**Six-axis MIG welding robot arm**

**Who and why**
- Small and mid-size fabricators who weld frames and brackets in repeating batches and can't find enough welders.
- Our dealers install the arm and service it on site with hand tools.

**Goals**
- Reach 1,713 mm from the base axis to the wrist centre.
- Carry 10 kg at the tool flange, its centre of mass up to 50 mm ahead of the face and 50 mm off the axis.
- Main axes 150°/s, wrist axes 180°/s.
- Turn 300° about the base and the torch 360° about itself.
- Repeat within ±0.1 mm at the wire.
- The torch and its cable must enter tight fixtures without catching.
- One person changes the wire reel from the floor.
- A dealer's fitter can change any motor without parting the arm's joints.

**Constraints**
- 400 a year.
- Under 270 kg with full reel and torch.
- Base and sockets within 600 × 400 mm of floor.
- Two shifts a day among spatter, fume and grinding dust.
- Holds any position when power fails. Hard limits on the three main axes, to ISO 10218-1.
- No welding current through the arm's bearings.

**Must mate with**
- Floor frame: four M16 on a 290 mm square, two 12 mm dowels 200 mm apart, 158 mm ahead of the base axis.
- Tool face: four M4 and a 4 mm dowel on a 56 mm circle.
- Torch: 350 A, 70 mm mount with four M4 on a 61 mm circle, 24 mm cable, 16 mm power pin.
- Reel: 15 kg, 270 × 100 mm, 52 mm bore.
- Cabinet with 220 V servo drives; 95 mm² welding cable.

**Our shop**
- Machining, sheet metal, welding, painting and assembly in house. Suppliers for plastics, forging, casting, gear cutting, heat treatment, extrusion, electronics and standard drives.

The designer's answer:

## What full stretch asks of the shoulder

The worst static case is the arm held level. With estimated masses, the moment at J2 is 9.81 × (payload 10 × 1.71 + wrist 5 × 1.55 + forearm 14 × 1.24 + elbow with wire feeder 34 × 0.70 + lower arm 19 × 0.34) ≈ 710 N m. At the wrist, 10 kg lies up to 172 mm from J5, which is 17 N m, and the wrist adds about 2.

The links follow from the reach. J2 stands 170 mm ahead of J1, the lower arm is 680 long, and the forearm runs 840 long on a line 200 above J3: 170 + 680 + √(840² + 200²) = 1,713 mm.

## Where the wire, the cable and the motors go

| Choice | Taken | Alternative, and why it loses |
|---|---|---|
| Torch cable | through forearm and wrist | Outside, in a loop: catches on fixtures |
| Wire reel | low on the turret | On the elbow: 16 kg × 0.70 m adds 110 N m. J2 then holds 820 against a rating of 784 |
| Wire feeder | on the elbow, behind J4 | On the turret: the stiff torch cable would have to bend round J2 and J3 |
| J3 drive | motor and reducer at the elbow | Motor at the shoulder with a parallel link: it passes a dead point within 180°, and J3 swings 220° |
| J5 and J6 motors | in the root of the fork, with belts | Shafts from the elbow: they need the hole that the torch cable takes |

## A forearm that is hollow where it turns

The 24 mm torch cable and the 10 mm wrist trunk lie side by side in a fixed sleeve of 40 bore and 44 outside. The J4 gear therefore needs a 46 bore. A standard size 32 gear with a 36 bore leaves about 30 mm inside such a sleeve, less than the 34 that the two need. I choose the large-bore type. Its sizes still have to be confirmed with the supplier.

Beyond J4 the cable runs between the fork's cheeks, 130 apart, and through a 39 mm bush in the wrist. J5's drive sits in one ear of the wrist and J6's in the other. J6 goes by a 5:1 gearhead, a 16:24 belt, mitre gears and a 17:75 spur pair round the cable, 33.1:1 in all. J6 therefore turns when J5 does, and the controller takes that out.

The bearing in J5's gear is no seal against grinding dust, so a flat lip seal of 60 × 82 × 4 closes the ring between wrist and gear. Screw heads and bearing cap leave 4.5 mm for it, not the usual 8 of a shaft seal this size, so it is turned to size. Its drag, an estimated 0.5 N m, comes off the 7 that J5 has to spare.

## Torque at each joint

| Axis | Motor | Ratio | Continuous, N m | Static load, N m | °/s |
|---|---|---|---|---|---|
| J1 | 2 kW | 104.8 | 800 | 0 | 169 |
| J2 | 3 kW | 129 | 784 | 710 | 169 |
| J3 | 1 kW | 126 | 320 | 240 (estimate) | 169 |
| J4 | 400 W | 80 | 70 | 19 | 301 |
| J5 | 150 W | 80 | 26 | 19 | 220 |
| J6 | 150 W | 33.1 | 13 | 5 | 743 |

J2's motor gives 9.55 × 129 × 0.8 = 985 N m at the joint, so its reducer's life sets the rating. J1 to J3 use cycloidal reducers, whose own bearings carry the links. J4 and J5 use strain-wave gears with crossed rollers.

The lower arm has 9 mm walls. At its waist, J2's peak of 1,960 N m over a section modulus of about 80 cm³ gives 25 MPa.

## Pieces at 400 a year

| Pieces | Material | Process | What it asks of the shape |
|---|---|---|---|
| Base, turret | ductile iron | sand casting, milled | 1.5° draft, 3 mm stock on seats |
| Lower arm, elbow, forearm tube, fork, wrist, belt covers | aluminium A356 | sand casting, milled | the same; the lower arm's core needs openings, which hub covers close |
| J1 and J6 gears | 42CrMo4 | turned, hobbed, teeth hardened | run-out for the hob |
| Shafts, tool flange | C45 | turned; shafts ground | plain diameters |
| Pulleys, motor adapter, cable tubes | 6061-T6 | turned | tube or bar sizes |
| Brackets, plates, clamp rings | sheet steel | laser, bent | inside radius 12 at 8 mm |
| Lead guard | PA12 | powder printed | snap beads in one piece |
| Disc at the torch | phenolic laminate | turned | separate screws for each side |

Iron suits the two lowest pieces, whose weight J2 doesn't lift. Welded links would need built-up rings at every seat, and machining afterwards all the same. Screw heads would sink into the aluminium, so steel rings lie under the reducer screws at J2, J3 and J4. The fork's eight screws stand on hardened washers: 10 kN over 193 mm² is 52 MPa.

Motors, reducers, bearings, seals, belts, feeder, torch, torch sleeve and connectors are bought.

## Keeping the welding current out

The insulating disc takes four screws to the flange and four others to the torch, and no metal crosses it. The feeder's drive and the wire liner's coupling are insulated, and the reel and its hub are plastic.

## Cables that twist

The harness rises through a 50 mm tube on the J1 axis. It is gripped in the base and on the turret, with 700 mm free between: 167° / 0.7 m = 239° a metre at the limits, a rating that the cables must be ordered to. A conduit then loops round J2 and J3.

In a free loop beside the torch, the collision switch's lead would stand 46 mm off the axis and catch on fixtures. It winds round the bellows instead, under a soft sleeve of coated glass cloth, 77 across. The sleeve grips the torch's neck nut and only laps the mount, by 14 mm, so that the switch can give way. At a tilt of 10° the lead needs 27 × sin 10° = 5 mm and has 7, and the sleeve draws back 35 × sin 10° = 6 mm. The 10° still has to be confirmed with the torch's supplier.

## Running into the stops

J1 bends a soft 25 mm pin, which is then changed. ISO 10218-1 also asks that adjustable stops can be fitted on J1, so the base needs further seats for the pin. J2 and J3 crush polyurethane bumpers. I estimate 540 J at J2 against 590 J in its bumper. That 9% is too little on an estimate: the bumper must grow, or the energy be worked out from weighed parts.

## Building it, and getting back in

1. Bolt the J1 reducer into the turret and lower it over the cable tube. Bolt up from below, then fit the motor.
2. Fit J2's reducer and motor, then the lower arm.
3. Build the elbow on the bench and bolt it on.
4. Build wrist, fork and forearm on the bench, enter them into the elbow's barrel, and bolt from the rear. Fit J4's motor, belt and cover.
5. Draw in the cables, grease, zero each axis with a gauge pin or blade, and mount the welding gear.

The motors of J1 to J4 have plugs. Those of J5 and J6 come out sideways once the fork's side covers are off.

Each brake goes with its motor, and a prop that slips would drop the arm on the fitter. The zeroing pins of J2 and J3 are therefore locks too, 12 mm thick, and are to come with the arm; its parts list lacks them yet. The fitter drives the joint to its zero, pushes the pin in, and releases the brake from the cabinet so that the arm rests on the pin. Only then does the motor come out. With the lower arm upright, J2 holds no more than J3, 240 N m. That puts 1.8 kN on J2's pin, 134 mm from the axis, and 2.1 kN on J3's, at 114. J2's pin is the worse off: 1.8 kN × 14 mm over 170 mm³ is 150 MPa, where even S235 bears 235. A 6 mm pin, enough for zeroing, would see eight times the stress.

The arm's lug for J2's pin reaches 146 mm from the axis. The turret's face is therefore milled out to a radius of 150: at 144, the lug would strike the casting at the rear end of J2's range, before the bumper. It now passes with the bumper crushed to half, about 11° beyond the range.

## Check against the brief

| Target | Verdict |
|---|---|
| Reach 1,713 mm | met, 1,713 |
| 10 kg payload | held at every joint by calculation, at J2 by only a tenth on estimated masses; J2's reducer is too small for the hardest cycle (below), and its life is to be tested |
| 150 and 180°/s | met, 169 and at least 220 |
| 300° base, 360° torch | met, 334° and 440° |
| ±0.1 mm | to be tested; J6's play alone is about 0.05 mm at the wire, and J1's spur gears add 0.16 / 77 / 36.75 × 1,713 = 0.1 at full stretch: they need a closer mesh |
| Cable doesn't catch | to be tested: inside from the elbow to the torch, save in the fork's open window, where it bows as the wrist bends. The collision switch's lead lies under a sleeve |
| Reel changed from the floor | met, axis 428 mm above the foot |
| Motor change on site | open at J2 and J3, met elsewhere: no joint is parted, and a 12 mm pin locks J2 or J3 while its motor and brake are off. J4 is slow, and a dead motor at J2 or J3 asks for a hoist, not just hand tools |
| Under 270 kg | estimate 222 kg, to be weighed |
| 600 × 400 mm floor | met, 533 × 350 |
| Spatter and dust; holding without power; stops | seals at all six joints, a brake in every motor, stops on J1 to J3, not yet adjustable at J1: all to be tested |
| No current through bearings | insulated at torch, feeder and wire liner; to be tested |
| Floor, tool, torch, reel and cabinet fits | met |

Weak spots:
- A start and a stop every 3 s at full stretch asks an estimated 840 N m rms of J2. The motor bears it, but it exceeds the reducer's 784, so such a cycle shortens its life. For two shifts a day J2 needs a larger reducer, unless the buyer agrees to a slower cycle.
- J2 and J3 lock only at their zeros. If a dead motor leaves the arm elsewhere, a chain hoist has to carry it there, with the brake released from the cabinet and nobody under the arm. This stays open: either more lock holes are drawn, with a stronger pin for J2, or the buyer allows the hoist.
- The J4 belt runs round the cable way. To change it, or J4's motor, the torch cable, the feeder, J3's upper bumper and the belt cover come off first.
- The wrist trunk has an estimated 441 mm between the sleeve's mouth and its grommet in the forearm, and J4's far limit takes 433. The estimate may err by more than those 8 mm, so the trunk's bow has to be drawn longer.
- Reducers are held by friction without dowels, so an axis is zeroed again after work on it.

design.py (build123d, millimetres) builds the pieces and their assembly, and ends with product, the parts list, where each made piece names the folder of its shop programs. Part 1 of 6:

FILE: design.py
"""Six-axis MIG welding arm with a hollow wrist: 1,713 mm reach, 10 kg payload."""

import math
from bisect import bisect
from functools import cache
from itertools import accumulate
from typing import NamedTuple

from build123d import *


# ISO metric screws, by thread: pitch, clearance hole, head diameter, hexagon key, counterbore
METRIC = {3: (0.5, 3.4, 5.5, 2.5, 6), 4: (0.7, 4.5, 7, 3, 8), 5: (0.8, 5.5, 8.5, 4, 9.5), 6: (1, 6.6, 10, 5, 11),
          8: (1.25, 9, 13, 6, 14.5), 10: (1.5, 11, 16, 8, 17.5), 12: (1.75, 13.5, 18, 10, 20)}
WAYS = {"+X": (1, 0, 0), "-X": (-1, 0, 0), "+Y": (0, 1, 0), "-Y": (0, -1, 0), "+Z": (0, 0, 1), "-Z": (0, 0, -1)}


class Bolts(NamedTuple):
    """A set of screws: thread, length, the thickness that they clamp, and where they stand on their face."""
    d: int
    length: float
    grip: float
    spots: list

    @property
    def pitch(self):
        return METRIC[self.d][0]

    @property
    def tap_drill(self):
        return math.floor((self.d - self.pitch) * 10 + 0.51) / 10

    @property
    def thread(self):
        return math.ceil(2 * (self.length - self.grip + 1.6 * self.pitch)) / 2

    @property
    def drilled(self):
        return self.thread + math.ceil(4 * self.pitch) / 2


class Rim(NamedTuple):
    """The outer edge of a round face: its diameter there, and the angles between which it stands free."""
    face: Plane
    d: float
    start: int = 0
    end: int = 360


def polar(radius, angle):
    return radius * math.cos(math.radians(angle)), radius * math.sin(math.radians(angle))


def ring(count, circle, first=0.0):
    """Evenly spaced spots on a pitch circle."""
    return [polar(circle / 2, first + k * 360 / count) for k in range(count)]


def grid(across, up):
    """The four corners of a rectangle."""
    return [(u * across / 2, v * up / 2) for u, v in ((1, 1), (-1, 1), (-1, -1), (1, -1))]


def seal_seat(o_ring):
    """The step at the mouth of a pilot bore that takes an O-ring (bore, cord): diameter and depth."""
    return o_ring[0] + 2 * o_ring[1], round((1 - SQUEEZE) * o_ring[1], 1)


def drawn_in(high, draft):
    """What draft takes off one side over a height."""
    return high * math.tan(math.radians(draft))


def facing(way, x=0.0, y=0.0, z=0.0):
    """The plane of a face that looks along an axis."""
    return Plane((x, y, z), x_dir=(0, 1, 0) if way[1] == "X" else (1, 0, 0), z_dir=WAYS[way])


def sideways(x, y, z, angle, draft=0.0):
    """The plane of a face that looks across y, at an angle from +x toward +z; draft leans it toward +y."""
    (u, v), (out, lean) = polar(1, angle), polar(1, draft)
    return Plane((x, y, z), x_dir=(-v, 0, u), z_dir=(u * out, lean, v * out))


# ---- Axes and pose. In the links' own coordinates the arm points along -x, with the motors on the -y side and the lower arm on the +y side.
SHOULDER_X, SHOULDER_Z = -170, 459
ARM_LENGTH = 680
ELBOW_RISE = 200
FOREARM_LENGTH = 840
FLANGE_REACH = 115
BASE_TURN, J1_POSE, J2_POSE, J3_POSE, J4_POSE, J5_POSE, J6_POSE = 180, -90, 10, -10, -10, 82, -114

# ---- Shop sizes
LEAD_IN = 0.5  # chamfer at every mouth and shaft end
EDGE_BREAK = 0.5  # on the cut edges that a hand meets, where a casting is too large for the tumbler
PILOT_PLAY = 0.03  # off a spigot's diameter
WIDE_PLAY = 0.1  # off a spigot over 100, whose seat is milled
NIP = 0.02  # off a seat round a thin-section bearing, M6
SEAT = 0.01  # a small bearing's interference: m5 on its shaft (k5 over 50), M6 in its housing; the ball bearings of J4, J5 and J6 have C3 clearance for it
FLOAT = 0.2  # a steadying bearing is pressed onto its shaft on the bench, slides into an H7 seat, and stops this far off its floor
CLAMP_GAP = 0.2  # left open beside a clamped bearing ring, so that the screws bear on the ring
PRESS = 0.08  # on a pressed tube's diameter, u6
RUN = 0.05  # a side, inside bought units
STOCK = 3  # on a casting's machined faces
DRAFT = 1.5
CORE_PRINT = 35
NOTCH_LONG = 10
BACKLASH = 0.04  # of the module, off each tooth
SQUEEZE, SEAL_ROOM = 0.2, 1.25  # of an O-ring's cord: what its groove presses off, and the groove's width
# Zeroing: at its zero, each of J1, J2, J3 and J5 takes a gauge pin through two holes, and J4 and J6 a gauge blade in two notches.
ZERO_PIN, ZERO_SMALL, ZERO_DEEP = 6, 4, 8  # J1's pin; the wrist's pin and the blade; depth
LOCK_PIN, LOCK_DEEP = 12, 12  # the pin of J2 and J3, which also holds the arm while a motor and its brake are off
SPARE_THREAD = Bolts(6, 10, 0, [(0, 0)])  # for the user's fittings


# ---- Bought drives, to catalogue sizes
class Plug(NamedTuple):
    """A motor's plug: its socket's thread and height, its own diameter, and its length over the socket."""
    thread: int
    high: int
    d: int
    long: int


POWER_PLUG, MOTOR_PLUG, ANGLE_PLUG, PLUG_NUT, PLUG_SPOUT = Plug(32, 16, 40, 40), Plug(20, 16, 26, 24), Plug(12, 12, 16, 14), 10, 18
LEAD_PLUG, LEAD_ENTRY, WRIST_LEAD = (10, 10, 25), 8, 4  # the wrist motors have flying leads with in-line plugs


class Servo(NamedTuple):
    flange: int
    plate: int
    pilot: int
    pilot_high: float
    circle: int
    screw: int
    shaft: int
    shaft_long: int
    stator: int
    brake: int
    encoder: int
    encoder_d: int
    plugs: tuple = ()


SERVO_130 = Servo(130, 12, 110, 5, 145, 8, 22, 55, 125, 45, 35, 84, (POWER_PLUG, MOTOR_PLUG))
SERVO_100 = Servo(100, 10, 95, 3, 115, 8, 19, 55, 88, 34, 28, 76, (MOTOR_PLUG, MOTOR_PLUG))
SERVO_60 = Servo(60, 8, 50, 3, 70, 5, 14, 30, 88, 32, 28, 54, (ANGLE_PLUG, ANGLE_PLUG))
SERVO_40 = Servo(40, 6, 30, 2.5, 46, 4, 8, 25, 62, 28, 22, 38)
TIE_BOLT, CAP_SCREW = 4, 3  # the threads of the screws whose heads show on a motor's end
GEARHEAD = 38  # length of the J6 motor's planetary head
KEYS = {8: (3, 1.2, 16), 14: (5, 2, 20), 19: (6, 2.5, 40), 22: (6, 2.5, 40)}  # DIN 6885 A, by shaft: width, height over the shaft, length on a motor
BIG_MOTOR_RING, J3_MOTOR_RING, ADAPTER_RING = (111, 2), (96, 1.5), (100, 2)  # O-rings: bore, cord
FLAT_DEEP = 0.5

CLAMP_RING, CLAMP_RING_WIDE = 4, 10  # steel under the reducers' screws, whose heads would sink into the aluminium arm and elbow
J1_CASE = Bolts(10, 35, 21, ring(12, 226, 15))
J1_OUTPUT = Bolts(12, 35, 16, ring(8, 140, 22.5))
J2_CASE = Bolts(8, 35, 18, ring(16, 175, 11.25))
J2_OUTPUT = Bolts(12, 45, 20 + CLAMP_RING, ring(8, 100, 22.5))
J3_CASE = Bolts(6, 30, 16, ring(12, 147, 15))
J3_OUTPUT = Bolts(10, 40, 17 + CLAMP_RING, ring(8, 84, 22.5))
DRAW_BOLT = Bolts(6, 30, 17, [(0, 0)])


class Cycloidal(NamedTuple):
    """Lengths run from the case's mounting face: back into the housing, front to the case's lip, output to the carrier's face."""
    flange: int
    pilot: int
    carrier: int
    bore: int
    back: int
    front: int
    output: int
    case: Bolts
    out: Bolts
    ratio: float


RV_100C = Cycloidal(250, 199, 172, 72, 10, 53, 63, J1_CASE, J1_OUTPUT, 36.75)
RV_80N = Cycloidal(189, 160, 132, 38, 28, 38, 46, J2_CASE, J2_OUTPUT, 129)
RV_42N = Cycloidal(159, 135, 110, 38, 24, 34, 41, J3_CASE, J3_OUTPUT, 126)
CYCLOID_LOBES, CYCLOID_THROW, INPUT_GEAR_D, ORING_CORD, CARRIER_CORD = 39, 1.2, 36, 2, 3

J4_OUTPUT = Bolts(5, 40, 26, ring(12, 132, 15))
J4_FIXED = Bolts(5, 30, 14 + CLAMP_RING, ring(8, 96, 22.5))
J5_RING = Bolts(3, 25, 17, ring(12, 74, 15))
J5_HUB = Bolts(3, 16, 10, ring(16, 54))


class StrainWave(NamedTuple):
    """Hat type. Lengths run from the flexspline's mounting face: back for the pilot of its cover, if it has one, high to the circular spline's face, hub to the input's end."""
    flange: int
    pilot: int
    spline: int
    cup: int
    bore: int
    shaft: int
    back: int
    high: int
    hub: int
    outer: Bolts
    inner: Bolts
    ratio: int


WAVE_32 = StrainWave(142, 118, 110, 81, 46, 56, 4, 50, 76, J4_OUTPUT, J4_FIXED, 50)  # the large-bore type of through-arm welders
WAVE_17 = StrainWave(80, 80, 60, 43, 8, 18, 0, 26.5, 26, J5_RING, J5_HUB, 80)  # as SHG-17-80-2SO, with the wave generator's hub turned into the cup
WAVE_17_START = 9.5  # from its mounting face to the inner end of that hub

# Bearings: bore, outside, width
B608, B688, B698, B6901, B6811, B6813, CROSSED = (8, 22, 7), (8, 16, 5), (8, 19, 6), (12, 24, 6), (55, 72, 9), (65, 85, 10), (60, 90, 13)
J1_SEAL, J6_SEAL, J6_NECK_SEAL, J6_INPUT_SEAL = (56, 72, 8), (72, 84, 6), (50, 58, 4), (12, 19, 3)
J5_SEAL = (60, 82, 4)  # it lies on the heads of the J5 output screws and runs on the circular spline
LIP_GRIP = 1  # a seal's free lip is this much under its shaft's diameter


class Bumper(NamedTuple):
    """A polyurethane block on a steel foot."""
    wide: int
    deep: int
    high: int
    screws: Bolts


# The stops lie 2 to 3 degrees past the ranges. At full speed, load and stretch, with the rotors, J1 brings 570 J, J2 480 J and J3 110 J.
# J1's pin is soft: at 44 kN it bends, takes that in 27 degrees, and is then changed; its seat sees 220 MPa and the turret's lug 200.
BUFFER_D, BUFFER_HIGH, STOP_PIN, STOP_BOSS = 35, 40, 25, (60, 63)
STOP_SEAT = [(STOP_PIN - 0.03, 55), (STOP_PIN - 0.5, 56)]  # reamed, drilled
# Where the arm falls into a stop, its weight adds 60 J at J2 and 36 J at J3. Crushed to half, the polyurethane over a bumper's foot takes 6 J a cubic centimetre:
# J2's 98 cm3 take 590 J at 70 kN, and J3's 27 cm3 take 164 J at 26 kN, with about 100 MPa in lugs and dog.
J2_BUMPER = Bumper(60, 50, 45, Bolts(8, 25, 8, ring(2, 32)))
J3_BUMPER = Bumper(38, 24, 40, Bolts(6, 16, 6, [(0, 0)]))
# Each cycloidal reducer's grease goes in at one end of its chamber and comes out at the other.
GREASE_PORT, PORT_MOUTH, DRAIN_PLUG = Bolts(10, 10, 0, [(0, 0)]), 12, 14
CONDUIT_D, CONDUIT_HOLE, CLAMP_RISE, CLAMP_WIDE = 32, 40, 24, 20  # the leads fill 57% of the conduit's bore of 27
CLAMP_SCREW = Bolts(6, 16, 6, [(0, 0)])

# ---- Base, with its connector box along +x
FOOT, FOOT_HIGH, FOOT_CORNER = 350, 20, 35
ANCHORS, ANCHOR_HOLE, ANCHOR_PAD = grid(290, 290), 18, 44  # M16
BASE_DOWELS, BASE_DOWEL = [(-158, 100), (-158, -100)], 12
BASE_D, BASE_HIGH, BASE_ROOM = 314, 168, 278
DECK_UNDER, DECK_TOP = 90, 112
BOX_WIDE, BOX_NECK, BOX_FRONT, BOX_BACK, BOX_HIGH, BOX_WALL = 224, 150, 207, 320, 216, 12
BOX_WINDOW, BOX_MIDDLE = (172, 164), 114
J1_TUBE_D, J1_TUBE_BORE, J1_TUBE_SEAT, J1_TUBE_TOP = 56, 50, 55, 262
WELD_LEAD, TRUNK_D, GAS_HOSE = 17, 16, 6
TRUNKS = [(10, -10, WELD_LEAD), (-10, -10, TRUNK_D), (10, 10, TRUNK_D), (-10, 10, TRUNK_D), (0, 0, GAS_HOSE)]  # welding, shoulder power, arm power, signals, gas in the tube: x, y, diameter
GROMMET_LONG, GROMMET_LIP = 16, 3
J1_STOP_R, J1_STOP_Z = 190, 156
BASE_DRAINS, DRAIN_D = ring(4, 232, 45), 6.6
BASE_SOLE = facing("-Z")
# A plate sunk in the sole carries the harness's loops and shuts them in. Water leaves by its holes and by two grooves in the sole.
SOLE_PLATE_D, SOLE_PLATE_THICK, SOLE_REBATE, SOLE_DRAINS, SOLE_DRAIN_D, SOLE_GROOVE = 306, 2, (308, 7), ring(4, 268), 8, (20, 4)  # groove: width, depth
SOLE_SEAT, SOLE_SCREWS = BASE_SOLE.offset(-SOLE_REBATE[1]), Bolts(4, 10, SOLE_PLATE_THICK, ring(4, 294, 45))
BASE_DECK = facing("+Z", z=DECK_TOP)
BASE_DECK_FACE = 200
BASE_DECK_BORE = [(RV_100C.carrier, 4), (J1_TUBE_SEAT, DECK_TOP - DECK_UNDER)]
CARRIER_Z = DECK_TOP - BASE_DECK_BORE[0][1]
BASE_UNDER = facing("-Z", z=CARRIER_Z - J1_OUTPUT.grip)
BASE_ANCHOR = facing("+Z", z=FOOT_HIGH + STOCK)
BASE_STOP = facing("+Z", J1_STOP_R, 0, J1_STOP_Z)
BASE_BACK = facing("+X", BOX_BACK, 0, BOX_MIDDLE)
BASE_HARNESS, BASE_HARNESS_PAD = facing("+X", 222, 0, 102), 24  # on the stop's boss
J1_ZERO = (0, 146)
BASE_ZERO = facing("+Z", *J1_ZERO, BASE_HIGH)
BASE_GREASE, BASE_GREASE_R, BASE_GREASE_D = facing("-Y", 0, -154, 96), 36, 8  # a way through a rib of the deck, which comes up inside the carrier
BASE_RIB = (24, 12, 32)  # width, depth under the way, inner end
BASE_EARTH, EARTH_FACE, EARTH_SCREW = facing("-Z", 106, 0, DECK_UNDER + 2 * STOCK), 40, Bolts(6, 10, 1, [(0, 0)])
EARTH_WIRE, LUG_LONG = 5, 18

# ---- Connector plate, sockets and battery board
PANEL, PANEL_THICK = (212, 196), 4
PANEL_SCREWS = Bolts(5, 12, PANEL_THICK, [(u, v) for u in (-97, 97) for v in (-88, 0, 88)])
SOCKETS, SOCKET_CUT, SOCKET_FLANGE, SOCKET_BODY = [(-60, 20), (-10, 20)], (35, 86), (43, 113, 6), (42, 93, 29)  # 16-B bulkhead housings
SOCKET_HOLES = grid(32, 103)
SOCKET_SCREWS = Bolts(4, 10, SOCKET_FLANGE[2], [(x + u, y + v) for x, y in SOCKETS for u, v in SOCKET_HOLES])
WELD_AT, WELD_SOCKET = (-22, -59), (30, 36, WELD_LEAD, 34)  # thread, spanner, bore, height
GAS_AT, GAS_UNION, BULKHEAD_LONG, LOCK_NUT = (-70, -60), (14, 17, GAS_HOSE, 14), 11, 5
BOARD, BOARD_THICK, BOARD_AT = (56, 120), 1.6, (50, 0)
HATCH, HATCH_THICK, HATCH_WINDOW = (72, 152), 2, (60, 124)  # the board comes out on it, to change a cell
HATCH_SCREWS = Bolts(4, 6, HATCH_THICK, grid(52, 138))
BOARD_SCREWS = Bolts(3, 6, BOARD_THICK, grid(46, 110))
CELL_HOLDERS, HOLDER_PEGS, HOLDER_PEG = [(-9.5, -2), (9.5, -2)], [(-6, 2.75), (6, 49.25)], 2.64  # AA holders
STANDOFF_D, STANDOFF_LONG = 4.2, 10

# ---- Turret. Rows: z, x from and to, y from and to, fullness, parting
TURRET_Z = CARRIER_Z + RV_100C.output
SKIRT = [(0, TURRET_Z - STOCK), (340, TURRET_Z - STOCK), (340, 198), (300, 220), (0, 236)]  # diameter, height
SKIRT_GROOVE = [(258, TURRET_Z - 10), (318, TURRET_Z - 10), (316, 192), (290, 206), (260, 206)]
BOSS_R, TURRET_WALL = 122, 12
TURRET_ROWS = [(195, -156, 150, -146, 140, 2.2, 0), (240, -174, 150, -130, 100, 2.8, 0), (295, -208, 120, -124, 64, 3.6, 0),
               (350, -246, 50, -118, 66, 4.5, 0), (405, -276, -15, -92, 70, 5.5, 0),
               (SHOULDER_Z, SHOULDER_X - BOSS_R, SHOULDER_X + BOSS_R, -44, 70, 6, 0),
               (SHOULDER_Z + BOSS_R, SHOULDER_X - BOSS_R, SHOULDER_X + BOSS_R, -36, 70, 6, 0)]
TURRET_FLOOR, TURRET_ROOM_TOP = 250, 395
WELL_FRONT, WELL_SIDE, MOTOR_RECESS = -42, -104, 200
J1_MODULE, J1_GEAR_TEETH, J1_PINION_TEETH = 2, 77, 27
J1_CENTRES = J1_MODULE * (J1_GEAR_TEETH + J1_PINION_TEETH) / 2
J1_GEAR_Z, J1_GEAR_WIDE, J1_GEAR_BORE, J1_SLEEVE_FLANGE = 202, 20, 68, 98
J1_GEAR_SCREWS = Bolts(6, 25, 13, ring(6, 85))
J1_PINION_HUB, J1_PINION_LONG = 40, 42
J1_MOTOR = Bolts(SERVO_130.screw, 25, SERVO_130.plate, ring(4, SERVO_130.circle, 45))
J2_MOTOR = J1_MOTOR._replace(length=20)  # its holes stay blind in the wall of the grease chamber
TURRET_DRAINS, TURRET_DRAIN_DEEP = [(100, -94), (100, 94), (-138, 0)], 86
TURRET_BOTTOM = facing("-Z", z=TURRET_Z)
SKIRT_RIM = Rim(TURRET_BOTTOM, SKIRT[1][0])
TURRET_J1_BORE = [(RV_100C.pilot, 11), (172, 57), (B6813[1], 57 + B6813[2] + FLOAT), (J1_SEAL[1], 76), (60, 83)]
TURRET_DECK, TURRET_DECK_PAD = facing("+Z", J1_CENTRES, 0, 255), 138
TURRET_PINION_BORE = [seal_seat(BIG_MOTOR_RING), (SERVO_130.pilot, 6), (64, 57)]
PINION_BOSS, PINION_BOSS_Z = 84, 190  # closes the pinion's bore against the groove under the skirt
TURRET_GREASE, GREASE_PAD = facing("+Z", 12, -72, 255), 24
TURRET_HARNESS, HARNESS_PLATE, HARNESS_PLATE_R = facing("+Z", 12, -45, J1_TUBE_TOP + 5), 3, 33
HARNESS_SCREW = Bolts(8, 16, HARNESS_PLATE, [(0, 0)])
TURRET_J2 = facing("+Y", SHOULDER_X, 62, SHOULDER_Z)
TURRET_J2_FACE = 300  # the arm's lug for the lock pin, which reaches 146 from the axis, passes over it
TURRET_J2_BORE = [(RV_80N.flange + 4, 26), (RV_80N.pilot, 55)]
J2_SEAT = TURRET_J2.offset(-TURRET_J2_BORE[0][1])
TURRET_MOTOR, TURRET_MOTOR_FACE = facing("-Y", SHOULDER_X, -10, SHOULDER_Z), 180
TURRET_MOTOR_BORE = [seal_seat(BIG_MOTOR_RING), (SERVO_130.pilot, 17)]
TURRET_VENT = TURRET_MOTOR.shift_origin((SHOULDER_X, TURRET_MOTOR.origin.Y, SHOULDER_Z + 74))
TURRET_REEL, TURRET_REEL_PAD = facing("-Y", 70, -138, 260), (92, 56)
REEL_FOOT = Bolts(8, 20, 8, grid(60, 26))
TURRET_STOPS = [sideways(-10, 104, 305, 87, DRAFT), sideways(-129, 104, 269, 141, DRAFT)]  # the bumpers' seats
J2_LUG = [(x, y - 20, 5) for x, y in grid(60, 30)]  # along a seat, out of it, radius
TURRET_OUTLET, OUTLET_DEEP = facing("+Y", -76, 128, 303), 82  # takes the conduit across the arm's plane between the stops, where the arm can't come
OUTLET_BOSS = [(0, 0, 32), (44, 30, 8), (-14, 40, 8)]  # it braces both lugs: x, down, radius
TURRET_J1_ZERO = facing("+Z", *J1_ZERO, 224)
TURRET_RIB, TURRET_RIB_SIDE = [(-124, 202, 12), (-60, 202, 12), (-150, 366, 12), (-246, 378, 12)], 96  # x, z, radius
TURRET_PANEL, TURRET_PANEL_SIZE = facing("-Y", -45, -129, 272), (150, 132)
TURRET_EYE, TURRET_EYE_D = facing("-Y", -24, -137, 272), 28
TURRET_SPARES = [TURRET_EYE, facing("-X", SHOULDER_X - BOSS_R, 44, SHOULDER_Z + 10)]
J1_LUG, ZERO_LUG, ZERO_ANGLE = (200, 30, 30), (30, 24), 64  # reach, width, height; width, height; angle from the rear
J2_ZERO, ZERO_LUG_Y = polar(BOSS_R + ZERO_LUG[1] / 2, ZERO_ANGLE), 58
TURRET_J2_ZERO = facing("+Y", SHOULDER_X + J2_ZERO[0], ZERO_LUG_Y, SHOULDER_Z + J2_ZERO[1])

# ---- Lower arm, along +z from J2. Rows: z, x from and to, y from and to, fullness, parting
HUB_R, TOP_R, ARM_WALL, ARM_PARTING = 106, 86, 9, 104
ARM_ROWS = [(z, x0, x1, y0, y1, 4.5, ARM_PARTING) for z, x0, x1, y0, y1 in (
    (-HUB_R, -HUB_R, HUB_R, 72, 123), (0, -HUB_R, HUB_R, 72, 123), (70, -94, 104, 72, 126), (150, -66, 102, 75, 140), (250, -42, 100, 82, 153),
    (400, -24, 99, 84, 156), (510, -24, 97, 79, 148), (595, -50, 93, 68, 132), (ARM_LENGTH, -TOP_R, TOP_R, 66, 123), (ARM_LENGTH + TOP_R, -TOP_R, TOP_R, 66, 123))]
ARM_J2, ARM_J2_FACE = facing("-Y", 0, 68, 0), 186
ARM_J2_BORE = [(RV_80N.pilot + 4, 8), (RV_80N.carrier, 14)]
ARM_J3, ARM_J3_FACE = facing("-Y", 0, 62, ARM_LENGTH), 158
ARM_J3_BORE = [(RV_42N.pilot + 4, 8), (RV_42N.carrier, 13)]
ARM_WEBS = [facing("+Y", 0, 102, 0), facing("+Y", 0, 92, ARM_LENGTH)]
ARM_COVERS = [facing("+Y", 0, 126, z) for z in (0, ARM_LENGTH)]
HUB_OPENING, HUB_COVER_D, HUB_COVER_THICK = 124, 150, 2
HUB_COVER_SCREWS = Bolts(4, 10, HUB_COVER_THICK, ring(4, 138, 45))
ARM_RIMS = [Rim(face, d - 2 * drawn_in(abs(face.origin.Y - ARM_PARTING), DRAFT), *free) for face, d, *free in (
    (ARM_J2, ARM_J2_FACE), (ARM_J3, ARM_J3_FACE), (ARM_COVERS[0], HUB_COVER_D + 4, -30, 210), (ARM_COVERS[1], HUB_COVER_D + 4, 145, 380))]
ARM_CLAMPS, CLAMP_PAD = [facing("+Y", 32, 158, z) for z in (250, 470)], 34
ARM_LUGS, ARM_LUG, ARM_LUG_Y = [(-22, 142), (30, 150), (-50, 112)], (20, 34), 66  # on the inner flank: x, z; size; face
J3_DOG_R, J3_DOG_ANGLE, J3_DOG = 114, -97, (32, 44)  # the lug that runs between J3's bumpers
DOG_RIB = (12, 34)  # across the arm's hollow, behind the dog: thickness, height
J3_ZERO = polar(J3_DOG_R, J3_DOG_ANGLE)
ARM_ZEROS = [facing("-Y", J2_ZERO[0], ARM_LUG_Y, J2_ZERO[1]), facing("-Y", J3_ZERO[0], 41, ARM_LENGTH + J3_ZERO[1])]

# ---- Elbow housing, about J3
ELBOW_BOSS, BARREL_D, BARREL_ROOM = 186, 158, 140
BARREL_FRONT, BARREL_REAR = -262, -92
WEB_WIDE, WEB_SKIN, WEB_EDGE = 76, 14, 10
WEB_OUTLINE = [(0, 0, 84), (-88, 128, -20), (-122, 170, 10), (-236, 170, 10), (-232, 130, 12)]  # x, z, radius
WEB_POCKET = [(-172, 100, 10), (-112, 52, 12), (-104, 98, 10)]
FAR_WEB_POCKET = [WEB_POCKET[0], (-123, 56, 8), (-106, 56, 8), WEB_POCKET[2]]  # it ends on the stop lug
WEB_FLOOR, WEB_HOLE_AT = facing("-Y", y=-WEB_SKIN / 2), (-124, 82)
BARREL_PADS, BARREL_PAD = (-222, -150), (40, 84, 83)  # length, width, height over the axis
ELBOW_SPARES = [facing("+Z", x, y, ELBOW_RISE + BARREL_PAD[2]) for x in BARREL_PADS for y in (-30, 30)]
ELBOW_STOPS = [sideways(x, 53, z, angle + 90 * way, DRAFT).offset(-J3_BUMPER.high) for angle, way in ((58, -1), (178, 1)) for x, z in [polar(J3_DOG_R, angle)]]  # the bumpers' seats
J3_LUGS = [[(way * x, y, 4) for x, y in ((-15, -4), (-13, -14), (76, -40), (36, -4))[::way]] for way in (-1, 1)]  # buttresses from the boss: along a seat, out of it, radius
LUG_RELIEF, LUG_RELIEF_D, LUG_RELIEF_LONG = [(-10, 128), (-10, 120), (31, 120), (46, 146)], 20, 70  # the upper one is milled back for the feeder's shelf and the J4 cover: the cutter's y, z
LUG_RELIEF_END = facing("+X", -25)
ELBOW_ZERO = facing("+Y", J3_ZERO[0], WEB_WIDE / 2, J3_ZERO[1])
ELBOW_J3 = facing("+Y", y=56)
ELBOW_J3_BORE = [(RV_42N.flange + 4, 22), (RV_42N.pilot, 47)]
J3_SEAT = ELBOW_J3.offset(-ELBOW_J3_BORE[0][1])
ELBOW_MOTOR = facing("-Y", y=-30)
ELBOW_MOTOR_BORE = [(104, 39)]
ELBOW_GREASE = Plane((0, -8, 0), x_dir=(0, 1, 0), z_dir=(1, 0, -1)).offset(ELBOW_BOSS / 2 - 1)
ADAPTER_D, ADAPTER_THICK, ADAPTER_SPIGOT, ADAPTER_GROOVE_Z = 166, 12, 8, -4
ADAPTER_SCREWS = Bolts(6, 25, ADAPTER_THICK, ring(4, 146))
J3_MOTOR = Bolts(SERVO_100.screw, 20, SERVO_100.plate, ring(4, SERVO_100.circle, 45))
ELBOW_FRONT = facing("-X", BARREL_FRONT, 0, ELBOW_RISE)
ELBOW_FRONT_BORE = [(WAVE_32.flange + 4, 34), (WAVE_32.spline, 48), (B6811[1] + 4, 62)]  # the J4 input tube passes the wall with its bearing on
ELBOW_WALL, ELBOW_WALL_FACE = facing("+X", BARREL_FRONT + ELBOW_FRONT_BORE[2][1], 0, ELBOW_RISE), 117
ELBOW_REAR = facing("+X", BARREL_REAR, 0, ELBOW_RISE)
ELBOW_REAR_BORE = [(124, 20)]
BOSS_RIMS = [Rim(face, ELBOW_BOSS - 2 * drawn_in(abs(face.origin.Y), DRAFT), *free) for face, *free in ((ELBOW_J3, -70, 195), (ELBOW_MOTOR, -150, 95))]
BARREL_RIMS = [Rim(ELBOW_FRONT, BARREL_D), Rim(ELBOW_REAR, BARREL_D, -15, 230)]
ELBOW_BRACKET, ELBOW_BRACKET_PAD = facing("+X", 100, 6, 32), (66, 76)
BRACKET_FOOT = Bolts(8, 25, 8, grid(36, 46))
ELBOW_POSTS, POST_D = [facing("-Y", x, -93, 100) for x in (-204, -76)], 16
PLUG_COVER, PLUG_COVER_THICK = (156, 46, 28), 1.5  # length, height, depth of the returns
PLUG_COVER_SCREW = Bolts(4, 10, PLUG_COVER_THICK, [(0, 0)])
COUPLER_AT, COUPLER_D, COUPLER_LONG, COUPLER_ENTRY, WRIST_TRUNK = facing("+X", -96, -54, 74), 20, 52, 16, 10

# ---- Toothed belts, HTD 5M
BELT_PITCH, BELT_LINE, BELT_BACK, RIM_THICK, RIM_PROUD = 5, 0.57, 1.6, 1.5, 2
GROOVE_DEEP, GROOVE_R, GROOVE_FLANK, GROOVE_TIP = 2.16, 1.56, 7, 0.5  # the 5M groove: depth, radius of its bottom, degrees of flare a side, radius at its mouth


class Pulley(NamedTuple):
    teeth: int
    bore: int
    wide: float
    screw: int

    @property
    def d(self):
        return round(self.teeth * BELT_PITCH / math.pi - 2 * BELT_LINE, 2)


PULLEY_16, PULLEY_24, PULLEY_30, PULLEY_48 = Pulley(16, 8, 16, 4), Pulley(24, 8, 16, 4), Pulley(30, 14, 14, 5), Pulley(48, B6811[0], 14, 5)
J4_BELT_WIDE, WRIST_BELT_WIDE = 12, 15  # J6's belt pulls 190 N, and 290 at the peak; the high-power type is allowed 500

# ---- J4 drive, on the barrel's rear face
J4_CENTRES, J4_LOBE_R, J4_PLATE_THICK, J4_SPIGOT, BELT_ADJUST = 119, 53, 12, 3, 4
J4_OUTLINE = [(0, 0, BARREL_D / 2), (-J4_CENTRES, 0, J4_LOBE_R)]
J4_PILOT_SLOT = SERVO_60.pilot + 0.4
J4_FLOAT = 1  # the J4 gear locates the input tube; the tube's bearing slides in an H7 seat, and stands this far off its floor
J4_PLATE_BORE = [(B6811[1], B6811[2] + J4_FLOAT), (66, J4_PLATE_THICK + J4_SPIGOT)]
J4_PLATE_SCREWS = Bolts(5, 16, 6, ring(6, 141, 30))
NUT_BAR_WIDE, NUT_BAR_THICK = 10, 5  # two tapped bars slide in pockets on the belt's side; the screws are tightened from the motor's, with the belt on
J4_MOTOR = Bolts(SERVO_60.screw, 20, SERVO_60.plate + J4_PLATE_THICK - NUT_BAR_THICK, ring(4, SERVO_60.circle, 45))
NUT_BAR_SPAN = SERVO_60.circle / math.sqrt(2)
NUT_BARS = [(-J4_CENTRES, way * NUT_BAR_SPAN / 2) for way in (1, -1)]
NUT_BAR_POCKET = (NUT_BAR_SPAN + NUT_BAR_WIDE + BELT_ADJUST + 0.5, NUT_BAR_WIDE + 0.5)
J4_COVER_HIGH, J4_COVER_RIM, J4_COVER_TOP, J4_COVER_BOSS = 32, 12, 6, (72, 40)
J4_COVER_SCREWS = Bolts(4, 20, 10, [polar(73, a) for a in (0, 60, 300)] + [polar(75, a) for a in (115, 245)] + [(-J4_CENTRES - 47, 0)])
J4_BELT_Z = 26  # middle of the belt behind the barrel
J4_SLEEVE_D, J4_SLEEVE_BORE, J4_SLEEVE_SEAT, J4_SLEEVE_LONG = 44, 40, 43, 245
J4_INPUT_SOCKET, J4_INPUT_D, J4_INPUT_GRIP = 66, 60, 18
# The wrist trunk lies along one side of the sleeve, 14 off the axis, and the torch cable 5 off it on the other: 2 clear of each other.
# The trunk leaves over a flared acetal ring, and a clip on a post of the cover holds it there.
TRUNK_ANGLE, TRUNK_OFF, TORCH_OFF, TRUNK_BEND = 235, 14, 5, 32
MOUTH_D, MOUTH_BORE, MOUTH_THICK, MOUTH_FLARE, MOUTH_SCREWS = 66, 39, 7, 5, Bolts(3, 10, 3.5, ring(3, 57, TRUNK_ANGLE + 60))
CLIP_REACH, CLIP_RISE, CLIP_WIDE, CLIP_R, CLIP_SCREW = 13, 7, 12, 56, Bolts(4, 10, 2, [(0, 0)])
J4_COVER_FACE = facing("+Z", z=J4_COVER_BOSS[1])
CLIP_POST = Plane(J4_COVER_FACE.location * Rot(0, 0, TRUNK_ANGLE + 90) * Pos(-CLIP_REACH, -CLIP_R, TRUNK_BEND - CLIP_RISE))

# ---- Forearm tube, along +z from the fork's root
TUBE_LONG, TUBE_FRONT_D, TUBE_REAR_D, TUBE_WALL = 200, 120, 148, 8
TUBE_SPIGOT, TUBE_FLOOR, TUBE_MOUTH, TUBE_COLLAR = (104, 3.5), 17, 106, 26
TUBE_THROUGH = TUBE_SPIGOT[1] + TUBE_FLOOR
TUBE_RELIEF = 0.3  # the shoulder stands clear of the fork, and only the spigot's end bears, under the screws
CABLE_WAY, LEAD_HOLE, LEAD_Z, LEAD_DEEP = 40, 22, 37, 96  # the lead hole runs on into the J5 motor's pocket; the wrist trunk is drawn in from the fork, coupler first
# The fork's screws stand on hardened washers in spot faces: 10 kN each give 52 MPa on the aluminium.
ROOT_SEAT, ROOT_SEAT_D, ROOT_WASHER = facing("+Z", z=TUBE_FLOOR - STOCK), 20, (6.4, 17, 3)  # DIN 6340
FORK_ROOT = Bolts(6, 35, TUBE_THROUGH - STOCK + ROOT_WASHER[2], ring(9, 84, 90)[1:])  # the lead hole takes the ninth place
ROOT_DOWEL, ROOT_DOWEL_DEEP, ROOT_DOWEL_AT = 6, 8, (0, -42)
BARREL_ZERO, TUBE_ZERO = (0, 1 - BARREL_D / 2), (0, TUBE_REAR_D / 2 - 1)  # both on top

# ---- Fork, along +x from the wrist centre. Outlines: x, z, radius; hollow where the radius is negative
FORK_OUTLINE = [(0, 0, 55), (75, -85, -55), (267, -286, -300), (356, 30, 16), (356, 66, 16), (312, 24, 76), (262, -100, 200), (22, 135, -81)]
BELT_CASE = [*FORK_OUTLINE[:2], (172, -64, -60), (260, -46, -60), *FORK_OUTLINE[3:]]  # inside, the hollow edge runs straight along the J6 belt, 5 clear of it
FORK_NECK = [(120, 5, 50, -76, 76, 4, 0), (200, -10, 60, -80, 80, 4, 0), (280, -32, 66, -80, 80, 3.4, 0), (340, -57, 62, -68, 68, 2.4, 0), (372, -60, 60, -60, 60, 2, 0)]
FORK_SIDE, FORK_GAP, FORK_FLOOR, FORK_RIM, FORK_EDGE = 86, 65, 73.5, 10.5, 8
FORK_COLLAR = [(0, -44), (118, -42), (134, -34), (134, -10), (124, 0), (0, 0)]  # diameter, distance from the root
WINDOW_END, ARCH_END, ARCH_R, ARCH_TOP = 222, 348, 36, 22
FORK_REAR = facing("+X", 376)
FORK_REAR_BORE = [(TUBE_SPIGOT[0], TUBE_SPIGOT[1]), (CABLE_WAY, 36)]
FORK_HUB, FORK_HUB_FACE, FORK_BORE = 76, 87, 66
J5_MOTOR_AT, J6_MOTOR_AT, MOTOR_POCKET, MOTOR_POCKET_Z = (263, 60), (319, 60), (46, 54), 57
MOTOR_SEAT, MOTOR_PLATE_THICK = 72, 4
MOTOR_PLATE_OUTLINE = [(-28, -10, 7), (-15, -15, 6), (15, -15, 6), (28, -10, 7), (15, 15, 6), (-15, 15, 6)]
MOTOR_PLATE_SCREWS = Bolts(4, 12, MOTOR_PLATE_THICK, [(-28, -10), (28, -10)])
WRIST_MOTOR = Bolts(SERVO_40.screw, 10, SERVO_40.plate, ring(4, SERVO_40.circle, 45))
WRIST_BELT_Y = 90
# Under the far cover, a wall parts the motors' leads from the J5 belt, and their four plugs clip into a nest behind it, two deep.
GUARD_FACE, GUARD_WIDE, GUARD_GAP, GUARD_WALL = facing("+Y", 296, MOTOR_SEAT, MOTOR_POCKET_Z), 58, 4.5, 2  # the motor's plate slides under it
GUARD_SCREWS, GUARD_FOOT = Bolts(4, 16, 7, [(-5, -24), (-5, 23)]), 11  # its two feet stand in spot faces
NEST_FLOOR, NEST_WALL, NEST_PLAY, NEST_BEAD = 8, 1.2, 0.2, 0.7  # it bridges the J6 motor's end
GUARD_HIGH = NEST_FLOOR + 2 * LEAD_PLUG[1]
NEST_SLOTS = [GUARD_WALL + (LEAD_PLUG[0] + NEST_PLAY) * (k + 0.5) + NEST_WALL * k for k in range(2)]
COVER_HIGH, COVER_TOP, COVER_RIM, COVER_EDGE, COVER_INSET, COVER_DRAFT = 19, 4, 12, 8, 1.8, 2
COVER_SCREWS = Bolts(4, 16, 6, [(-49, 0), (46, -31), (148, -1.5), (250, 19.5), (340, 20), (363, 73), (290, 94), (200, 85), (110, 65), (12, 48.5)])
J5_BELT_SLOPE = round(math.degrees(math.atan2(J5_MOTOR_AT[1], J5_MOTOR_AT[0])))
J5_CAP_SCREWS = Bolts(4, 12, 4, ring(6, 77, -J5_BELT_SLOPE))  # one stands midway between the belt's runs, and its neighbours 9 outside them
J5_ZERO = polar(49, 195)  # under the far cover
FORK_ZERO = facing("+Y", J5_ZERO[0], FORK_SIDE, J5_ZERO[1])
FORK_SPARES = [facing("+Z", 228, y, 98) for y in (-48, 48)]
NOSE_THREAD, FORK_NOSE = Bolts(5, 6, 0, [(0, 0)]), [sideways(x, 73, z, angle) for angle in (150, 168) for x, z in [polar(54, angle)]]

# ---- Wrist body: J5 along y, the tool along -z
EAR_IN, EAR_OUT, WRIST_THROAT = 29, 63, -58
HEAD_D, HEAD_Z, CAP_THICK, THROUGH_BORE = 108, -92, 18, 44
FAR_EAR, NEAR_EAR = [(0, 0, 48), (0, -52, 30)], [(0, 0, 34), (0, HEAD_Z, 22)]
NEAR_EAR_FACE = 140  # faced where it passes the fork; beyond, the ear stays as cast, a boss with 6 of wall round the pinion's bore
J6_MODULE, J6_GEAR_TEETH, J6_PINION_TEETH = 1, 75, 17
# Both meshes are lapped and set at assembly: the mitres by a shim behind each, the spurs by turning the pinion's eccentric sleeve.
J6_BACKLASH, ECCENTRIC = 0.01, 0.4  # of the module, off each tooth; the sleeve's throw
J6_CENTRES = J6_MODULE * (J6_GEAR_TEETH + J6_PINION_TEETH) / 2
WRIST_FAR = facing("+Y", y=EAR_OUT)
WRIST_FAR_BORE = [(WAVE_17.flange + 2, 19), (WAVE_17.pilot, 25)]
J5_SEAT = WRIST_FAR.offset(-WRIST_FAR_BORE[1][1])
WRIST_ZERO = facing("+Y", -J5_ZERO[1], EAR_OUT, J5_ZERO[0])
WRIST_NEAR = facing("-Y", y=-EAR_OUT)
WRIST_NEAR_BORE, NOSE_BOSS = [(32, 28)], (28, 4)
EAR_FLOORS = [J5_SEAT, WRIST_NEAR.offset(-WRIST_NEAR_BORE[0][1])]
NOSE_SEAT, NOSE_RELIEF = (B688[1], B688[2] + FLOAT), (B688[1] - 3, B688[2] + 1)  # in each, for the bearing at its input shaft's nose
WRIST_HEAD = facing("-Z", z=HEAD_Z)
WRIST_HEAD_BORE = [(CROSSED[1], 6), (85, 24), (J6_NECK_SEAL[1], 24 + J6_NECK_SEAL[2]), (J6_NECK_SEAL[0] + 1, 40)]
WRIST_PINION = facing("-Z", ECCENTRIC, -J6_CENTRES, HEAD_Z)
WRIST_PINION_BORE = [(28, 68), (26, 83)]
PINION_TOP, PINION_LOW = HEAD_Z + WRIST_PINION_BORE[0][1], HEAD_Z + WRIST_HEAD_BORE[1][1]
RETAINERS, SLEEVE_FLOAT = Bolts(4, 8, 0, [polar(17.2, a) for a in (222, 318)]), 0.05  # their flanges keep the sleeve in and leave it free to turn
# Two set screws in the near ear's flank bear on a flat of the sleeve, one on each side of its axis. With the gears in mesh, one is eased and the other
# driven in, 0.04 of backlash a turn and 0.12 each way in all; tightened against each other, they lock it.
MESH_SCREW, MESH_FLAT, MESH_SPAN, MESH_Z = (4, 16), (10.5, 6), 10, -46  # thread, length; the flat's distance from the axis, its width
MESH_TIPS = [facing("+X", ECCENTRIC + MESH_FLAT[0], way * MESH_SPAN / 2 - J6_CENTRES, MESH_Z) for way in (-1, 1)]
WRIST_GREASE = [facing("+Z", 0, -44, 32), Plane((*polar(HEAD_D / 2 - 0.5, 30), -77), x_dir=(0, 0, 1), z_dir=(*polar(1, 30), 0))]  # in over the mitres, out beside the gear
WRIST_GREASE_DEEP = 18
TRUNNION_SCREWS = Bolts(4, 20, 13, grid(39, 18))
WRIST_CAP_OUTLINE, WRIST_CAP_EDGE = [(0, 0, HEAD_D / 2), (8.5, 54, 12), (-8.5, 54, 12)], 1
WRIST_CAP_BORE = [(CROSSED[1], CROSSED[2] - WRIST_HEAD_BORE[0][1] - CLAMP_GAP), (J6_SEAL[1], CAP_THICK)]
WRIST_CAP_SCREWS = Bolts(4, 20, 12, ring(6, 99))
MITRE_MODULE, MITRE_TEETH, MITRE_FACE, MITRE_HUB, MITRE_BACK, MITRE_SCREW = 1.25, 18, 5, 19, 22.4, 17.8
INPUT_SHIM, PINION_SHIM = (8.1, 12, 0.6), (8.1, 14, 1.6)
SHAFT_D, SHAFT_COLLAR, SHAFT_END = 8, 10.5, 98  # the wrist's input shafts
KEY_LONG, PULLEY_KEY, MITRE_KEY = 10, WRIST_BELT_Y - 1, 16  # their keys, and the middle of each
J6_TEETH_Z = (-84, -73)
FLANGE_D, FLANGE_JOINT = 72, -95
FLANGE_SCREWS = Bolts(3, 20, 14, ring(8, 52))
GEAR_DOWEL, GEAR_DOWEL_DEEP, GEAR_DOWEL_AT = 3, 5, polar(26, 112.5)
CAP_ZERO, FLANGE_ZERO, J6_ZERO_DEEP = (0, -46), (0, 1 - FLANGE_D / 2), 3
# The disc has screws and a dowel to the flange, and others to the torch: no metal passes from the welding circuit to the arm.
TOOL_CIRCLE, TORCH_CIRCLE, DISC_THICK, MOUNT_TOP = 56, 61, 14, 31
DISC_SCREWS = Bolts(4, 12, 6, ring(4, TOOL_CIRCLE, 67.5))
TORCH_SCREWS = Bolts(4, 25, MOUNT_TOP - DISC_THICK, ring(4, TORCH_CIRCLE, 45))
FLANGE_DOWEL, FLANGE_DOWEL_LONG, DOWELS = 4, 12, ring(2, TOOL_CIRCLE, 22.5)  # the flange's and the torch mount's
BUSH_BORE, BUSH_COLLAR = 39, (48, 2)

# ---- Welding gear. Torch lengths run from the flange
MOUNT_D, BELLOWS_D, BELLOWS_END, COLLAR_D, COLLAR_END = 70, 38, 94, 54, 120
TORCH_D, TORCH_END, NUT_D, NUT_END, TORCH_CABLE = 42, 180, 28, 236, 24
NECK_D, NECK_STRAIGHT, NECK_R, NECK_BEND, NECK_RUN, NOZZLE_D, NOZZLE_LONG = 17, 40, 100, 22, 28, 20, 60
REEL_AT = facing("-Y", 76, -215, 428)
REEL_D, REEL_WIDE, REEL_BORE, REEL_CORE, REEL_CHEEK, COIL_D = 270, 100, 52, 170, 5, 262
REEL_PIN_AT, REEL_PIN = polar(44.5, 22.5), 10  # the hub's driving pin, as on every reel to ISO 544
REEL_STAND, REEL_BRACKET_WIDE, REEL_BRACKET_THICK, REEL_KNEE = 9, 90, REEL_FOOT.grip, 318
SPINDLE_SCREW = Bolts(12, 25, REEL_BRACKET_THICK, [(0, 0)])
LINER_AT, LINER_D, LINER_ARM_WIDE = facing("+Z", 230, REEL_AT.origin.Y - REEL_WIDE / 2, 545), 6, 40  # the liner's coupling, beside the reel, in line with the middle of its width
LINER_UNION, LINER_SCREWS = (14, 17, LINER_D, 14), Bolts(8, 12, 5, [(-20, 120), (20, 120)])
POWER_PIN, PIN_FERRULE, PIN_SCREW, TORCH_SOCKET = (16, 22), (28, 26), 6, (42, 26)  # the torch cable's end and its socket in the feeder's wall: diameter, length; unplugged, the ferrule stops 5 short of the J4 sleeve's mouth
SHELF_Z, SHELF_X, SHELF_Y, BRACKET_THICK = 124, (20, 290), (-72, 38), BRACKET_FOOT.grip
FEEDER, FEEDER_BODY, FEEDER_HINGE = (250, 110, 8), (190, 112), 118  # base; length and height of the drive housing; hinge height
FEEDER_SCREWS = Bolts(6, 16, BRACKET_THICK, [(x, y) for x in (30, 232) for y in (-15, 35)])
FEEDER_TERMINAL, SHELF_HOLE = (202, -5, 24), 26  # the welding lead comes up to it through shelf and base, inside the lid
FEEDER_RIVETS = (30, 125, 220)  # along the base's edge
LID, LID_THICK, LID_OPEN = (260, 116, 128), 2, 38  # length, top, side
LID_FACET, LID_LIP, LID_PULL = 16, 9, (16, 30, 4)  # between top and side; at both ends; the sunk finger pull: width, height, depth
SHEET_CORNER = 8

ALONG_Z = Plane((0, 0, 0), x_dir=(0, 0, 1), z_dir=(0, 1, 0))  # rows that rise along z, parted across y

# ================================================================ Lofted bodies


def section(x, y0, y1, z0, z1, n, mid, slope, side):
    """The outline across X at x: y0 to y1 wide at height mid, z0 to z1 high. n: 2 an ellipse, 3 full, 6 nearly square; (above, below) if they differ. Both halves lean in from mid by slope, the draft."""
    y, half, edges = (y0 + y1) / 2, (y1 - y0) / 2, []
    for high, power in zip((z1 - mid, z0 - mid), n if isinstance(n, tuple) else (n, n)):
        if abs(high) < 1e-6:
            edges.append(Edge.make_line((x, y1, mid), (x, y0, mid)))
            continue
        lean = min(slope * abs(high), 0.6 * half)
        turns = [k * math.pi / 400 for k in range(401)]
        rise = [abs(math.sin(t)) ** (2 / power) if 0 < k < 400 else 0 for k, t in enumerate(turns)]
        fine = [Vector(x, y + (half - lean * r) * math.copysign(abs(math.cos(t)) ** (2 / power), math.cos(t)), mid + high * r) for t, r in zip(turns, rise)]
        run = [0, *accumulate((b - a).length for a, b in zip(fine, fine[1:]))]
        spots = [(bisect(run, s := run[-1] * k / 12) - 1, s) for k in range(1, 12)]
        points = [fine[0], *(fine[i] + (fine[i + 1] - fine[i]) * ((s - run[i]) / (run[i + 1] - run[i])) for i, s in spots), fine[-1]]
        ways = [Vector(0, -lean, way * high).normalized() * (run[-1] / 12) for way in (1, -1)]
        edges.append(Edge.make_spline(points, ways, parameters=list(range(13)), scale=False))
    return Wire([edges[side < 0], Edge.make_line((x, y0, mid), (x, y1, mid))] if side else edges)


def rounded(s, depth, how):
    """Rows that close the end s over depth: a "dome", a barrel about "y" or "z" (which narrows at its tip, for draft), or "flat" with an edge of that radius."""
    x, y0, y1, z0, z1, n, mid = s
    y, out = (y0 + y1) / 2, []
    for f in (0.12, 0.2, 0.3, 0.4, 0.5, 0.6, 0.7, 0.8, 0.87, 0.93, 0.97, 0.99, 1):
        fy, fz = {"dome": (f, f), "y": (1, f), "z": (f, 1 - (1 - f) ** 4 * 1.3), "flat": (1, 1)}[how]
        edge = abs(depth) * (1 - f) * (how == "flat")
        out.append((x + depth * (1 - math.sqrt(1 - f * f)), y + (y0 - y) * fy + edge, y + (y1 - y) * fy - edge, mid + (z0 - mid) * fz + edge, mid + (z1 - mid) * fz - edge, n, mid))
    return out


def even(rows):
    """Rows at even steps, on curves that pass through the given ones and never overshoot them: a loft through uneven sections bulges."""
    flat = [(*r[:5], *(r[5] if isinstance(r[5], tuple) else (r[5], r[5])), r[6]) for r in rows]
    steps = [math.hypot(b[0] - a[0], max(abs(v - u) for u, v in zip(a[1:5], b[1:5]))) for a, b in zip(flat, flat[1:])]
    rates = [[(v - u) / h for u, v in zip(a, b)] for a, b, h in zip(flat, flat[1:], steps)]
    slopes = [rates[0], *([2 * p * q / (p + q) if p * q > 0 else 0 for p, q in zip(a, b)] for a, b in zip(rates, rates[1:])), rates[-1]]
    out, count = [], min(max(round(sum(steps) / 15), 20), 40)
    for i in range(count):
        s, k = i * sum(steps) / (count - 1), 0
        while k < len(steps) - 1 and s > steps[k]:
            s, k = s - steps[k], k + 1
        t, h = s / steps[k], steps[k]
        r = [(1 + 2 * t) * (1 - t) ** 2 * a + t * (1 - t) ** 2 * h * p + t * t * (3 - 2 * t) * b + t * t * (t - 1) * h * q for a, b, p, q in zip(flat[k], flat[k + 1], slopes[k], slopes[k + 1])]
        out.append((*r[:5], (r[5], r[6]), r[7]))
    return out


def laid(rows, wall, start, end, past):
    rows = [(*r[:5], r[5] if len(r) > 5 else 2.5, r[6] if len(r) > 6 else (r[3] + r[4]) / 2) for r in rows]
    if wall:
        slope = lambda k, i: (rows[min(k + 1, len(rows) - 1)][i] - rows[max(k - 1, 0)][i]) / (rows[min(k + 1, len(rows) - 1)][0] - rows[max(k - 1, 0)][0])
        rows = [(r[0], *(r[i] + wall * math.hypot(1, slope(k, i)) * (1 if i % 2 else -1) for i in range(1, 5)), *r[5:]) for k, r in enumerate(rows)]
    for way, how in ((1, start), (-1, end)):
        first, rest = (rows[0], rows[1:]) if way > 0 else (rows[-1], rows[-2::-1])
        first = (first[0] + way * (wall if how else -past * bool(wall)), *first[1:])
        rows = ((rounded(first, way * max(how[0] - wall, 1), how[1]) if how else [first]) + rest)[::way]
    return even(rows)


def body(rows, wall=0.0, start=None, end=None, side=0, past=1.0, draft=1.5, at=Plane.XY):
    """A smooth solid along X through rows (x, y0, y1, z0, z1, n, mid); n and mid may be left off; mid = z0 (a flat bottom) is for solid bodies with square or dome ends only.
    start, end: (depth, "dome", "y", "z" or "flat") closes that end inside the first or last x, round or with an edge radius, and the next row lies further in than depth; None cuts it square and leaves it open.
    With wall: the room inside, which runs past an open end. side: 1 or -1 gives only what lies above or below mid; a room then reaches 1 past it, so that a half shell is the one less the other. at: where X, Y and Z lie."""
    rows = [(*r[:6], r[6] - side * bool(wall)) for r in laid(rows, wall, start, end, past)]
    near = [(rows[max(k - 1, 0)], rows[min(k + 1, len(rows) - 1)]) for k in range(len(rows))]
    steep = [min(math.hypot(1, max(abs(b[1] - a[1]), abs(b[2] - a[2])) / (b[0] - a[0])), 4) for a, b in near]
    return Solid.make_loft([at * section(*r, math.tan(math.radians(draft)) * s, side) for r, s in zip(rows, steep)])


# ================================================================ Features


def wrap(circles, inset=0.0):
    """The outline that runs anticlockwise round circles (x, y, radius), moved in by inset."""
    discs = [(Vector(x, y), r - inset) for x, y, r in circles]
    pairs = list(zip(discs, discs[1:] + discs[:1]))
    normals = [math.degrees(math.atan2((b - a).Y, (b - a).X) - math.acos((ra - rb) / (b - a).length)) for (a, ra), (b, rb) in pairs]
    edges = []
    for k, ((a, ra), (b, rb)) in enumerate(pairs):
        start, end = normals[k - 1], normals[k]
        sweep = (end - start) % 360 if ra > 0 else -((start - end) % 360)
        edges.append(Edge.make_three_point_arc(*(a + Vector(polar(ra, start + sweep * f)) for f in (0, 0.5, 1))))
        edges.append(Edge.make_line(a + Vector(polar(ra, end)), b + Vector(polar(rb, end))))
    return Face(Wire(edges))


def pad(wide, high, corner):
    """A rectangle with round corners."""
    return wrap([(x, y, corner) for x, y in grid(wide - 2 * corner, high - 2 * corner)])


def disc(d):
    return Face(Wire.make_circle(d / 2))


def drafted(outline, plane, high, edge=0.0, draft=DRAFT):
    """An outline on a plane, drawn up with draft; edge rounds its top."""
    solid = Solid.extrude_taper(outline, (0, 0, high), draft)
    if edge:
        solid = solid.fillet(edge, solid.faces().sort_by(Axis.Z)[-1].edges())
    return plane * solid


def parted(outline, plane, above, below, edge=0.0):
    """An outline on the parting plane, drawn out to both sides with draft."""
    return drafted(outline, plane, above, edge).fuse(drafted(outline, Plane.XY, below, edge).mirror(Plane.XY).moved(plane.location))


def broken(section, edge=LEAD_IN):
    """A turned section (diameter, z), listed anticlockwise, as (radius, z) with its square outer corners chamfered."""
    corners, out = [Vector(d / 2, z) for d, z in section], []
    for a, b, c in zip(corners[-1:] + corners, corners, corners[1:] + corners[:1]):
        before, after = b - a, c - b
        size = min(edge, 0.4 * before.length, 0.4 * after.length)
        if edge and b.X > 0 and before.normalized().cross(after.normalized()).Z > 0.95:
            out += [b - before.normalized() * size, b + after.normalized() * size]
        else:
            out.append(b)
    return [(p.X, p.Y) for p in out]


def revolved(section, edge=LEAD_IN):
    """The solid of a turned section, about z."""
    return Solid.revolve(Face(Wire.make_polygon([(r, 0, z) for r, z in broken(section, edge)])), 360, Axis.Z)


def turned(section, edge=LEAD_IN, mode=Mode.ADD):
    with BuildSketch(Plane.XZ) as half:
        Polygon(*broken(section, edge), align=None)
    revolve(half.sketch, Axis.Z, mode=mode)


def sleeve(bore, outside, z0, z1):
    """The section of a plain ring."""
    return [(bore, z0), (outside, z0), (outside, z1), (bore, z1)]


def hollow(steps, mouth=LEAD_IN):
    """The room of a stepped bore (diameter, depth) under z = 0, with a lead-in at each step."""
    section, top = [(0, 0)], 0
    for d, depth in steps:
        section += [(d + 2 * mouth, -top), (d, -top - mouth), (d, -depth)] if mouth else [(d, -top), (d, -depth)]
        top = depth
    return revolved(section + [(0, -top)], 0)


def faced(outline, over=3 * STOCK):
    """Takes the stock off a face."""
    add(Solid.extrude(outline, (0, 0, over)), mode=Mode.SUBTRACT)


def eased(*rims):
    """Breaks the outer edges of round faces."""
    for face, d, start, end in rims:
        corner = Face(Wire.make_polygon([(d / 2 + u * EDGE_BREAK, 0, w * EDGE_BREAK) for u, w in ((-2, 1), (1, -2), (1, 1))]))
        add(face * Solid.revolve(corner, end - start, Axis.Z).rotate(Axis.Z, start), mode=Mode.SUBTRACT)


def bored(steps, mouth=LEAD_IN):
    add(hollow(steps, mouth), mode=Mode.SUBTRACT)


def drilled(spots, d, depth):
    with Locations(*spots):
        bored([(d, depth)], 0)


def cleared(bolts, depth, sunk=0.0):
    """Clearance holes; sunk is the depth of their counterbores."""
    _, hole, _, _, counterbore = METRIC[bolts.d]
    with Locations(*bolts.spots):
        bored([(counterbore, sunk), (hole, depth)] if sunk else [(hole, depth)], 0)


def outward(circles, spots):
    """For each spot, the angle toward the nearest edge of an outline."""
    rim = wrap(circles).outer_wire()
    ways = [rim.closest_points(Vector(spot))[0] - Vector(spot) for spot in spots]
    return [round(math.degrees(math.atan2(way.Y, way.X))) for way in ways]


def notched(bolts, circles, high):
    """Screw holes in the rim of a cover, whose counterbores are open to its edge."""
    with BuildSketch(Plane.XY.offset(bolts.grip)) as notches:
        for (x, y), angle in zip(bolts.spots, outward(circles, bolts.spots)):
            with Locations(Location((x, y), angle)):
                SlotCenterPoint((NOTCH_LONG / 2, 0), (0, 0), METRIC[bolts.d][4])
    extrude(notches.sketch, high, mode=Mode.SUBTRACT)
    with Locations((0, 0, high)):
        cleared(bolts, high)


def tapped(bolts, through=0.0):
    """Tapped holes, blind with the drill's run-on, or through a wall."""
    with Locations(*bolts.spots):
        bored([(bolts.d, through)] if through else [(bolts.d, bolts.thread), (bolts.tap_drill, bolts.drilled)], 0)


def zero_notch(spot, deep):
    """For the gauge blade; it runs out along y, away from the axis."""
    x, y = spot
    add(Solid.extrude(wrap([(x, y + math.copysign(out, y), ZERO_SMALL / 2) for out in (0, NOTCH_LONG)]), (0, 0, -deep)), mode=Mode.SUBTRACT)


def dowel_hole(spot, d, deep):
    """Reamed, with the drill's run-on."""
    with Locations(spot):
        bored([(d, deep), (d - 0.2, deep + 1)], 0)


def stop_lug(seat, size, circles):
    """The lug behind a bumper's seat, drawn up from the parting at y = 0."""
    x, y, z = seat.origin
    foot = Plane((x, 0, z), x_dir=seat.x_dir, z_dir=WAYS["+Y"])
    return drafted(Pos(0, y * math.tan(math.radians(DRAFT))) * wrap(circles), foot, y + size.deep / 2 + 1)


def flatted(d, z0, z1):
    """A flat on the +x side of a shaft."""
    with Locations((d / 2 - FLAT_DEEP, 0, z0)):
        Box(d, d, z1 - z0, align=(Align.MIN, Align.CENTER, Align.MIN), mode=Mode.SUBTRACT)


def key_top(shaft):
    return shaft / 2 + KEYS[shaft][1]


def keyway_top(shaft):
    return key_top(shaft) + 0.3


def keyway(shaft, z0, z1):
    """On the +x side of a bore."""
    with Locations((0, 0, z0)):
        Box(keyway_top(shaft), KEYS[shaft][0], z1 - z0, align=(Align.MIN, Align.CENTER, Align.MIN), mode=Mode.SUBTRACT)


def key_floor(z):
    """Under a key on the +x side of one of the wrist's shafts."""
    return facing("+X", key_top(SHAFT_D) - KEYS[SHAFT_D][0], 0, z)
